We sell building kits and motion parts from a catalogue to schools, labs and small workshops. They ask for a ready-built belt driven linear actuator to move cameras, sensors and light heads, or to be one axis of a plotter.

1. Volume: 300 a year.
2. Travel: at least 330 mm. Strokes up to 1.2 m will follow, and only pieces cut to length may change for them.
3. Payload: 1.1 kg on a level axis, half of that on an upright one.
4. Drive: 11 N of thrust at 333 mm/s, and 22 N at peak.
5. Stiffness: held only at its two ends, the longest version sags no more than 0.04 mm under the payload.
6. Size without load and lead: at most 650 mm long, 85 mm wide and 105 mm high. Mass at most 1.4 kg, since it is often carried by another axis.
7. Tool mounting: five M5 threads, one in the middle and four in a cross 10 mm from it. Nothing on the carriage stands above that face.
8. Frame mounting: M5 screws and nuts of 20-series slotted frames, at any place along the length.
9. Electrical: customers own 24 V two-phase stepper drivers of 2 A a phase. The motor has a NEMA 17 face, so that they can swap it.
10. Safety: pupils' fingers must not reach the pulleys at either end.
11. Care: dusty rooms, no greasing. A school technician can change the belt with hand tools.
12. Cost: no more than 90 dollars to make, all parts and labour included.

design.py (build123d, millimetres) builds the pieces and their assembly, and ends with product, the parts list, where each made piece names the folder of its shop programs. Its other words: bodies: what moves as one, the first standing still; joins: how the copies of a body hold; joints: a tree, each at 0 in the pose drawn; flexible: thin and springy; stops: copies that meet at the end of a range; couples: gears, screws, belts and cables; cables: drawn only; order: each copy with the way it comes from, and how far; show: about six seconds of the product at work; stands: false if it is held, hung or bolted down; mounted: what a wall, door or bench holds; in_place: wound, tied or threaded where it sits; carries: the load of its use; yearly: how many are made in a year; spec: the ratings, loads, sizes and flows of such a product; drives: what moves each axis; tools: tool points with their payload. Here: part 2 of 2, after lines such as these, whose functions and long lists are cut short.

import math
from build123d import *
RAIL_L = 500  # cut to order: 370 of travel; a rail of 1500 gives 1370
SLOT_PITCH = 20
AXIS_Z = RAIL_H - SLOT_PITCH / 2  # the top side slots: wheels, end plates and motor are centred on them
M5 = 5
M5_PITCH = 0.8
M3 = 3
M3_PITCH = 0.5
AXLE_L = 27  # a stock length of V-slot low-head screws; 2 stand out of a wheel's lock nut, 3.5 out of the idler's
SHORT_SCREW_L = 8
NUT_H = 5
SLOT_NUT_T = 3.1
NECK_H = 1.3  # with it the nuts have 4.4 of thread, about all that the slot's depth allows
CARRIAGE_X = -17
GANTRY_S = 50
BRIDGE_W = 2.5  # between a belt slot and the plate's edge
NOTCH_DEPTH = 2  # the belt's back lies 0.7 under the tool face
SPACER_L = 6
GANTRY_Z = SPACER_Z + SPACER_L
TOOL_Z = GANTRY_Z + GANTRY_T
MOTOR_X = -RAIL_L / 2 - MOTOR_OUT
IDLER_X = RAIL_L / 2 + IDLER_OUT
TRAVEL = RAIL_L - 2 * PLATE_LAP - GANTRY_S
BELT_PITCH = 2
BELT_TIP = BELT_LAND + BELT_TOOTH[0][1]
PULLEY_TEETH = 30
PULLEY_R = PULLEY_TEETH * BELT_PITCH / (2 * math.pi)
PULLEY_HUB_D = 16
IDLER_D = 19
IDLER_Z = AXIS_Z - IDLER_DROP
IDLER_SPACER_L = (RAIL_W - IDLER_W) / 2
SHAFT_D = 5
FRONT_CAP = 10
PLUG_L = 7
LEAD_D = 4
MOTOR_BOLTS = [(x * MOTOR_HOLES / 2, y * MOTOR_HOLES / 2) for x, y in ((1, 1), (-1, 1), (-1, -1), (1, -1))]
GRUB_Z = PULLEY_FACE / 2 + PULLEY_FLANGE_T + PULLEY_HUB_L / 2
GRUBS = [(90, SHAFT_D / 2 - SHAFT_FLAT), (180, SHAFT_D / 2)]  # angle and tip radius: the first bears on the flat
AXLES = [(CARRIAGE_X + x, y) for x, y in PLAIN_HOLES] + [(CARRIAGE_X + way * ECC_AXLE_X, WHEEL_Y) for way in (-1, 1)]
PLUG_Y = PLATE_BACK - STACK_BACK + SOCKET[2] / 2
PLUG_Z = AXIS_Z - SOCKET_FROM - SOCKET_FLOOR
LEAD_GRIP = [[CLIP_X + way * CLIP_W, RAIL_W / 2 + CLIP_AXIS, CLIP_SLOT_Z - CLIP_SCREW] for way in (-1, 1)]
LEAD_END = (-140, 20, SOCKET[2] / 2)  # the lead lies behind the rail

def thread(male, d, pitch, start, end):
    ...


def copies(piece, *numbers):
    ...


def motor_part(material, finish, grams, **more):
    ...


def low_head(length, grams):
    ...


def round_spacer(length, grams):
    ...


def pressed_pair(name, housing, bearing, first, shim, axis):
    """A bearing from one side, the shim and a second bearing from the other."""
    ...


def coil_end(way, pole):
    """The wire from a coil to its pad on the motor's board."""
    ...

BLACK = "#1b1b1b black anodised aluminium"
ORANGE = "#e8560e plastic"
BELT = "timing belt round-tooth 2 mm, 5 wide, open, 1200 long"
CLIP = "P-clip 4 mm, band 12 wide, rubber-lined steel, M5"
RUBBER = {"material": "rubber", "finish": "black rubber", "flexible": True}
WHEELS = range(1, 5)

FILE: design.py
MOTOR_CASE = [f"Motor {n}-1" for n in ("front cap", "stator", "insulator", "winding", "rear cap", "tie screws", "board", "socket", "wave washer")] + copies("Motor bearing outer ring", 1, 2)
MOTOR_ROTOR = ["Motor shaft-1", "Motor rotor-1", "Motor rotor spacers-1", "Motor magnet-1"] + copies("Motor bearing inner ring", 1, 2)
X, Y, Z = [1, 0, 0], [0, 1, 0], [0, 0, 1]
MINUS_X, MINUS_Y, MINUS_Z = [-1, 0, 0], [0, -1, 0], [0, 0, -1]
THRUST = 11
PEAK_THRUST = 22  # half of the holding torque, at the pulley's pitch radius
PAYLOAD = 1.1  # kg, on a level rail; upright, the thrust lifts half of it with room for speeding up
SHORT_SPAN = -MOTOR_X - (TRAVEL + GANTRY_S) / 2  # 62, from the drive pulley to the carriage at the motor's end
LONG_SPAN = 2 * (IDLER_X - MOTOR_X) + math.pi * (IDLER_D / 2 + BELT_TIP) - GANTRY_S - SHORT_SPAN  # 1003, round the idler
BELT_TENSION = math.ceil(PEAK_THRUST * LONG_SPAN / (SHORT_SPAN + LONG_SPAN))  # 21 N a run: the short span sheds 94% of the thrust, and stays taut at the peak
# Both runs pull on the motor's shaft with 42 N, 13 from its face: 546 N mm, where its rated 28 N at 20 give 560.
TIGHT_RUN = BELT_TENSION + PEAK_THRUST  # N, the most on a bridge and its tied fold
SHAFT_PULL = BELT_TENSION + TIGHT_RUN  # N, the most on the drive pulley or the idler
STROKE = [-TRAVEL / 2 - CARRIAGE_X, TRAVEL / 2 - CARRIAGE_X]

product = {
    "name": "Belt driven linear actuator, NEMA 17, 20 x 80 rail",
    "yearly": 300,
    "pieces": {
        "Rail": {"folder": "rail", "material": "aluminium 6063-T6", "finish": BLACK},
        "Gantry plate": {"folder": "gantry_plate", "material": "aluminium 6061-T6", "finish": BLACK},
        "Motor plate": {"folder": "motor_plate", "material": "aluminium 6061-T6", "finish": BLACK},
        "Idler plate": {"folder": "idler_plate", "material": "aluminium 6061-T6", "finish": BLACK},
        "V wheel": {"folder": "v_wheel", "material": "acetal (POM)", "finish": "black plastic"},
        "Idler pulley": {"folder": "idler_pulley", "material": "acetal (POM)", "finish": "black plastic"},
        "Motor cover": {"folder": "motor_cover", "material": "ASA", "finish": ORANGE},
        "Idler cover": {"folder": "idler_cover", "material": "ASA", "finish": ORANGE},
        "Wheel bearing inner ring": {"bought": "ball bearing MR105 ZZ, 5 x 10 x 4", "material": "bearing steel", "finish": "steel", "grams": 0.4},
        "Wheel bearing outer ring": {"bought": "ball bearing MR105 ZZ, 5 x 10 x 4", "material": "bearing steel", "finish": "steel", "grams": 0.9},
        "Idler bearing inner ring": {"bought": "BEARING 625"},
        "Idler bearing outer ring": {"bought": "BEARING 625"},
        "Wheel spacer": round_spacer(SPACER_L, 0.47),
        "Idler spacer": round_spacer(IDLER_SPACER_L, 0.35),
        "Eccentric spacer": {"bought": "eccentric spacer for V-slot wheels, M5 x 6, hexagon 10, collar 7.12, throw 0.8", "material": "stainless steel 303", "finish": "stainless steel", "grams": 3.3},
        "Shim": {"bought": "precision shim 5 x 8 x 1", "material": "steel", "finish": "steel", "grams": 0.23},
        "Axle screw": low_head(AXLE_L, 4.3),
        "Plate screw": low_head(SHORT_SCREW_L, 1.7),
        "Lock nut": {"bought": "nylon-insert lock nut DIN 985 M5", "material": "steel", "finish": "zinc steel", "grams": 1.1, "threads": [thread(False, M5, M5_PITCH, (0, 0, 0), (0, 0, NUT_H))]},
        "Double tee nut": {"bought": "double tee nut M5 with neck, for 20-series V-slot, steel", "material": "mild steel", "finish": "zinc steel", "grams": 7.2,
                           "threads": [thread(False, M5, M5_PITCH, (x, 0, NECK_H), (x, 0, -SLOT_NUT_T)) for x in (-SLOT_PITCH / 2, SLOT_PITCH / 2)]},
        "Hammer nut": {"bought": "hammer nut M5 for 20-series V-slot, steel", "material": "mild steel", "finish": "zinc steel", "grams": 1,
                       "threads": [thread(False, M5, M5_PITCH, (0, 0, NECK_H), (0, 0, -SLOT_NUT_T))]},
        "Cover screw": {"bought": "ISO7380 M5x8", "finish": "stainless steel"},
        "Motor screw": {"bought": "ISO4762 M3x8"},
        "Lock washer": {"bought": "spring lock washer M3, DIN 7980, square section, 3.1 x 5.6 x 1", "material": "zinc steel", "finish": "zinc steel", "grams": 0.13},
        "Set screw": {"bought": "ISO4026 M3x5"},
        "Drive pulley": {"bought": "timing pulley GT2, 30 teeth, 6 mm belt, bore 5", "material": "aluminium 6061", "finish": "aluminium", "grams": 8,
                         "threads": [thread(False, M3, M3_PITCH, *[(r * math.cos(math.radians(a)), r * math.sin(math.radians(a)), GRUB_Z) for r in (SHAFT_D / 2, PULLEY_HUB_D / 2)]) for a, _ in GRUBS]},
        "Belt": {"bought": BELT, **RUBBER, "grams": 7},
        "Belt end": {"bought": BELT, **RUBBER, "grams": 0.3},  # the same length of belt, where it moves with the carriage
        "Cable tie": {"bought": "cable tie 2.5 x 100, nylon, 80 N", "material": "pa66", "finish": "black plastic", "grams": 0.15, "flexible": True},
        "Motor front cap": motor_part("die-cast aluminium", "#2e2c2b paint", 23, threads=[thread(False, M3, M3_PITCH, (x, y, 0), (x, y, -FRONT_CAP)) for x, y in MOTOR_BOLTS]),
        "Motor stator": motor_part("laminated steel", "#232323 paint", 92),
        "Motor insulator": motor_part("nylon", "white plastic", 3),
        "Motor winding": motor_part("copper", "copper", 27),
        "Motor rear cap": motor_part("die-cast aluminium", "#2e2c2b paint", 24),
        "Motor tie screws": motor_part("steel", "zinc steel", 8),
        "Motor board": motor_part("FR4", "green plastic", 0.5),
        "Motor socket": motor_part("nylon", "white plastic", 0.5),
        "Motor wave washer": motor_part("spring steel", "blackened steel", 0.3),
        "Motor bearing outer ring": motor_part("bearing steel", "steel", 3.5),
        "Motor bearing inner ring": motor_part("bearing steel", "steel", 1.5),
        "Motor shaft": motor_part("stainless steel 303", "ground steel", 9),
        "Motor rotor": motor_part("laminated steel", "#3f9c86 paint", 47),
        "Motor rotor spacers": motor_part("nylon", "black plastic", 0.3),
        "Motor magnet": motor_part("neodymium", "nickel", 8),
        "Clip band": {"bought": CLIP, "material": "zinc steel", "finish": "zinc steel", "grams": 3.9},
        "Clip liner": {"bought": CLIP, **RUBBER, "grams": 0.5},
        "Clip washer": {"bought": "ISO7089 M5"},
        "Motor plug": {"bought": "plug JST PHR-6, 2 A, on the four-core motor lead", "material": "nylon", "finish": "white plastic", "grams": 0.5},
        "Driver plug": {"bought": "plug JST PHR-4, 2 A, on the four-core motor lead", "material": "nylon", "finish": "white plastic", "grams": 0.4},
    },
    "bodies": {
        "frame": ["Rail-1"],
        "carriage": ["Gantry plate-1", *copies("Wheel spacer", 1, 2), *copies("Eccentric spacer", 1, 2), *copies("Axle screw", *WHEELS), *copies("Lock nut", *WHEELS),
                     *copies("Shim", *range(1, 9)), *copies("Wheel bearing inner ring", *range(1, 9)), *copies("Belt end", 1, 2), *copies("Cable tie", 1, 2, 3, 4)],
        "rotor": [*MOTOR_ROTOR, "Drive pulley-1", *copies("Set screw", 1, 2)],
        "idler": ["Idler pulley-1", *copies("Idler bearing outer ring", 1, 2)],
        **{f"wheel {n}": [f"V wheel-{n}", *copies("Wheel bearing outer ring", 2 * n - 1, 2 * n)] for n in WHEELS},
    },
    "joins": [
        *[[f"Wheel bearing outer ring-{n}", f"V wheel-{(n + 1) // 2}", "press"] for n in range(1, 9)],
        *[[f"Idler bearing outer ring-{n}", "Idler pulley-1", "press"] for n in (1, 2)],
        *[[f"Cable tie-{n}", f"Belt end-{(n + 1) // 2}", "tie"] for n in (1, 2, 3, 4)],
        ["Motor plug-1", "Motor socket-1", "press"],  # plugged by hand, and held by its sprung contacts
    ],
    # Two settings are made once and then clamped, and are not listed as joints: the eccentrics' turn and the idler plate's slide
    "joints": [
        {"name": "travel", "type": "slide", "on": "frame", "moves": "carriage", "at": [CARRIAGE_X, 0, AXIS_Z], "axis": X, "range": STROKE},
        {"name": "motor", "type": "hinge", "on": "frame", "moves": "rotor", "at": [MOTOR_X, 0, AXIS_Z], "axis": Y},
        {"name": "idler", "type": "hinge", "on": "frame", "moves": "idler", "at": [IDLER_X, 0, IDLER_Z], "axis": Y},
        *[{"name": f"wheel {n}", "type": "hinge", "on": "carriage", "moves": f"wheel {n}", "at": [x, y, AXIS_Z], "axis": Z} for n, (x, y) in zip(WHEELS, AXLES)],
    ],
    "stops": [{"joint": "travel", "at": STROKE[0], "between": ["Gantry plate-1", "Motor plate-1"]}, {"joint": "travel", "at": STROKE[1], "between": ["Gantry plate-1", "Idler plate-1"]}],
    "couples": [
        {"follows": "motor", "drive": "travel", "ratio": 360 / (PULLEY_TEETH * BELT_PITCH), "between": ["Drive pulley-1", "Belt end-1"], "belt": "Belt-1"},
        {"follows": "idler", "drive": "motor", "between": ["Idler pulley-1", "Drive pulley-1"], "belt": "Belt-1"},
        *[{"follows": f"wheel {n}", "drive": "travel", "between": [f"V wheel-{n}", "Rail-1"], "friction": True} for n in WHEELS],
    ],
    "drives": [{"joint": "travel", "by": ["Motor stator-1", "Motor rotor-1"], "rated": THRUST, "peak": PEAK_THRUST, "speed": 333, "brake": False}],
    "tools": [{"on": "Gantry plate-1", "at": [CARRIAGE_X, 0, TOOL_Z], "payload_kg": PAYLOAD}],
    # Supply: 24 V, 2 A from the user's current-limited power supply, through the user's stop button, to a chopper driver set to 1.68 A; all three stand in the user's cabinet.
    # Motor: the driver's outputs A+, A-, B+, B- reach it by the driver plug, the four-core lead (4 x AWG 24), the motor plug and socket (2 A a way), the board and four coil ends.
    # Pinout: phase A (the even poles) on pins 1 and 4 of the socket, phase B (the odd poles) on 3 and 6; the lead takes them to pins 1, 2 and 3, 4 of the driver plug
    # There is no brake, encoder, sensor or fan; without current, a carriage on an upright rail sinks.
    # The lead comes with both plugs on it and is long enough to reach the cabinet; it is drawn short
    "cables": [
        {"d": LEAD_D, "finish": "black rubber", "through": [["frame", [MOTOR_X, PLUG_Y, PLUG_Z - PLUG_L], MINUS_Z], *[["frame", at, X] for at in LEAD_GRIP], ["frame", list(LEAD_END), X]]},
        *[coil_end(way, pole) for way, pole in ((0, 4), (2, 5), (3, 6), (5, 7))],
    ],
    # Each end plate is pushed up while its screws are tightened: the neck of its tee nut then lies along the slot's upper lip, sets it parallel to the rail, and keeps the belt's teeth above the top slot's throat.
    # Before the covers go on, the whole stroke is run, and the drive pulley is set along its shaft so that the belt clears both lips of the top slot.
    # Plate screws and set screws go in with medium thread locker. The sawn ends of the rail are deburred before the belt goes through.
    "order": [
        {"put": ["Rail-1"]},
        *[pressed_pair(f"wheel {n}", f"V wheel-{n}", "Wheel bearing", 2 * n - 1, f"Shim-{n}", Z) for n in WHEELS],
        {"group": "carriage", "steps": [
            {"put": ["Gantry plate-1"]},
            {"put": copies("Eccentric spacer", 1, 2), "from": MINUS_Z, "travel": 15},
            {"put": copies("Axle screw", *WHEELS), "from": Z, "travel": 35},
            {"put": copies("Wheel spacer", 1, 2), "from": MINUS_Z, "travel": 30},
            {"put": copies("Shim", 5, 6, 7, 8), "from": MINUS_Z, "travel": 25},
            *[{"put": [f"@wheel {n}"], "from": MINUS_Z, "travel": 25} for n in WHEELS],
            {"put": copies("Lock nut", *WHEELS), "from": MINUS_Z, "travel": 15}]},
        {"put": ["@carriage"], "from": MINUS_X, "travel": RAIL_L / 2 + GANTRY_S},  # it rolls on with the eccentrics backed off; they are then set, and their nuts tightened
        {"put": ["Double tee nut-1", "Hammer nut-1", "Hammer nut-3"], "from": MINUS_X, "travel": 50},
        {"put": ["Double tee nut-2", "Hammer nut-2"], "from": X, "travel": 50},
        {"group": "drive end", "steps": [
            {"put": ["Motor plate-1"]},
            {"put": MOTOR_CASE + MOTOR_ROTOR, "from": Y, "travel": 35},
            {"put": copies("Lock washer", 1, 2, 3, 4), "from": MINUS_Y, "travel": 30},
            {"put": copies("Motor screw", 1, 2, 3, 4), "from": MINUS_Y, "travel": 30},
            {"put": ["Drive pulley-1"], "from": MINUS_Y, "travel": 25},
            {"put": ["Set screw-1"], "from": Z, "travel": 25},
            {"put": ["Set screw-2"], "from": MINUS_X, "travel": 25}]},
        {"put": ["@drive end"], "from": Y, "travel": 35},
        {"put": copies("Plate screw", 1, 2), "from": Y, "travel": 50},
        pressed_pair("idler", "Idler pulley-1", "Idler bearing", 1, "Shim-9", MINUS_Y),
        {"group": "idler end", "steps": [
            {"put": ["Axle screw-5"]},
            {"put": ["@idler"], "from": Y, "travel": 35},
            {"put": ["Idler spacer-1"], "from": Y, "travel": 25},
            {"put": ["Idler plate-1"], "from": Y, "travel": 20},
            {"put": ["Lock nut-5"], "from": Y, "travel": 15}]},
        {"put": ["@idler end"], "from": Y, "travel": 35},
        {"put": copies("Plate screw", 3, 4), "from": Y, "travel": 20},
        {"put": ["Belt-1", *copies("Belt end", 1, 2)], "in_place": "threaded"},
        {"put": copies("Cable tie", 1, 3), "in_place": "tied"},
        {"put": copies("Cable tie", 2, 4), "in_place": "tied"},  # only now is the idler plate drawn out with a spring balance, to 2 x BELT_TENSION, and clamped; again after running in
        {"put": ["Motor cover-1", "Idler cover-1"], "from": MINUS_Y, "travel": 45},
        {"put": copies("Cover screw", 1, 2), "from": MINUS_Y, "travel": 25},
        {"put": ["Motor plug-1"], "from": MINUS_Z, "travel": 15},
        {"put": ["Driver plug-1"], "from": Z, "travel": 100},
        {"put": ["Clip band-1", "Clip liner-1"], "from": Y, "travel": 50},
        {"put": ["Clip washer-1"], "from": Y, "travel": 50},
        {"put": ["Plate screw-5"], "from": Y, "travel": 50},
    ],
    "show": [{"move": {"travel": STROKE[1] - 2}, "seconds": 1.4}, {"move": {"travel": STROKE[0] + 2}, "seconds": 2.2},
             {"move": {"travel": -80}, "seconds": 0.8}, {"move": {"travel": 90}, "seconds": 1.1}, {"move": {"travel": 0}, "seconds": 0.8}],
    "stands": False,
    "mounted": ["Rail-1"],
    "carries": [{"on": ["Gantry plate-1"], "newtons": round(9.81 * PAYLOAD)}],
    "spec": {
        "grams": 1250,  # an estimate: 740 of rail, 280 of motor, 80 of carriage, 150 of plates, pulleys, covers, belt, lead and screws
        "size": [RAIL_L + 85, None, None],
        "volts": 24,
        "work": [{"drive": "motor", "by": "motor", "out": "travel", "travel": PULLEY_TEETH * BELT_PITCH, "newtons": THRUST, "rated": round(PEAK_THRUST * PULLEY_R)}],
        "mates": [["Motor plate-1", "NEMA 17"], ["Gantry plate-1", "M5"]],
        "loads": [{"on": "Gantry plate-1", "newtons": PEAK_THRUST, "way": X, "at": [CARRIAGE_X, 0, TOOL_Z]},
                  {"on": "Gantry plate-1", "newtons": TIGHT_RUN, "way": MINUS_X, "at": [CARRIAGE_X - GANTRY_S / 2 + BRIDGE_W, 0, (GANTRY_Z + TOOL_Z - NOTCH_DEPTH) / 2]},
                  {"on": "Drive pulley-1", "newtons": SHAFT_PULL, "way": X, "at": [MOTOR_X, 0, AXIS_Z]},
                  {"on": "Idler pulley-1", "newtons": SHAFT_PULL, "way": MINUS_X, "at": [IDLER_X, 0, IDLER_Z]}],
    },
}
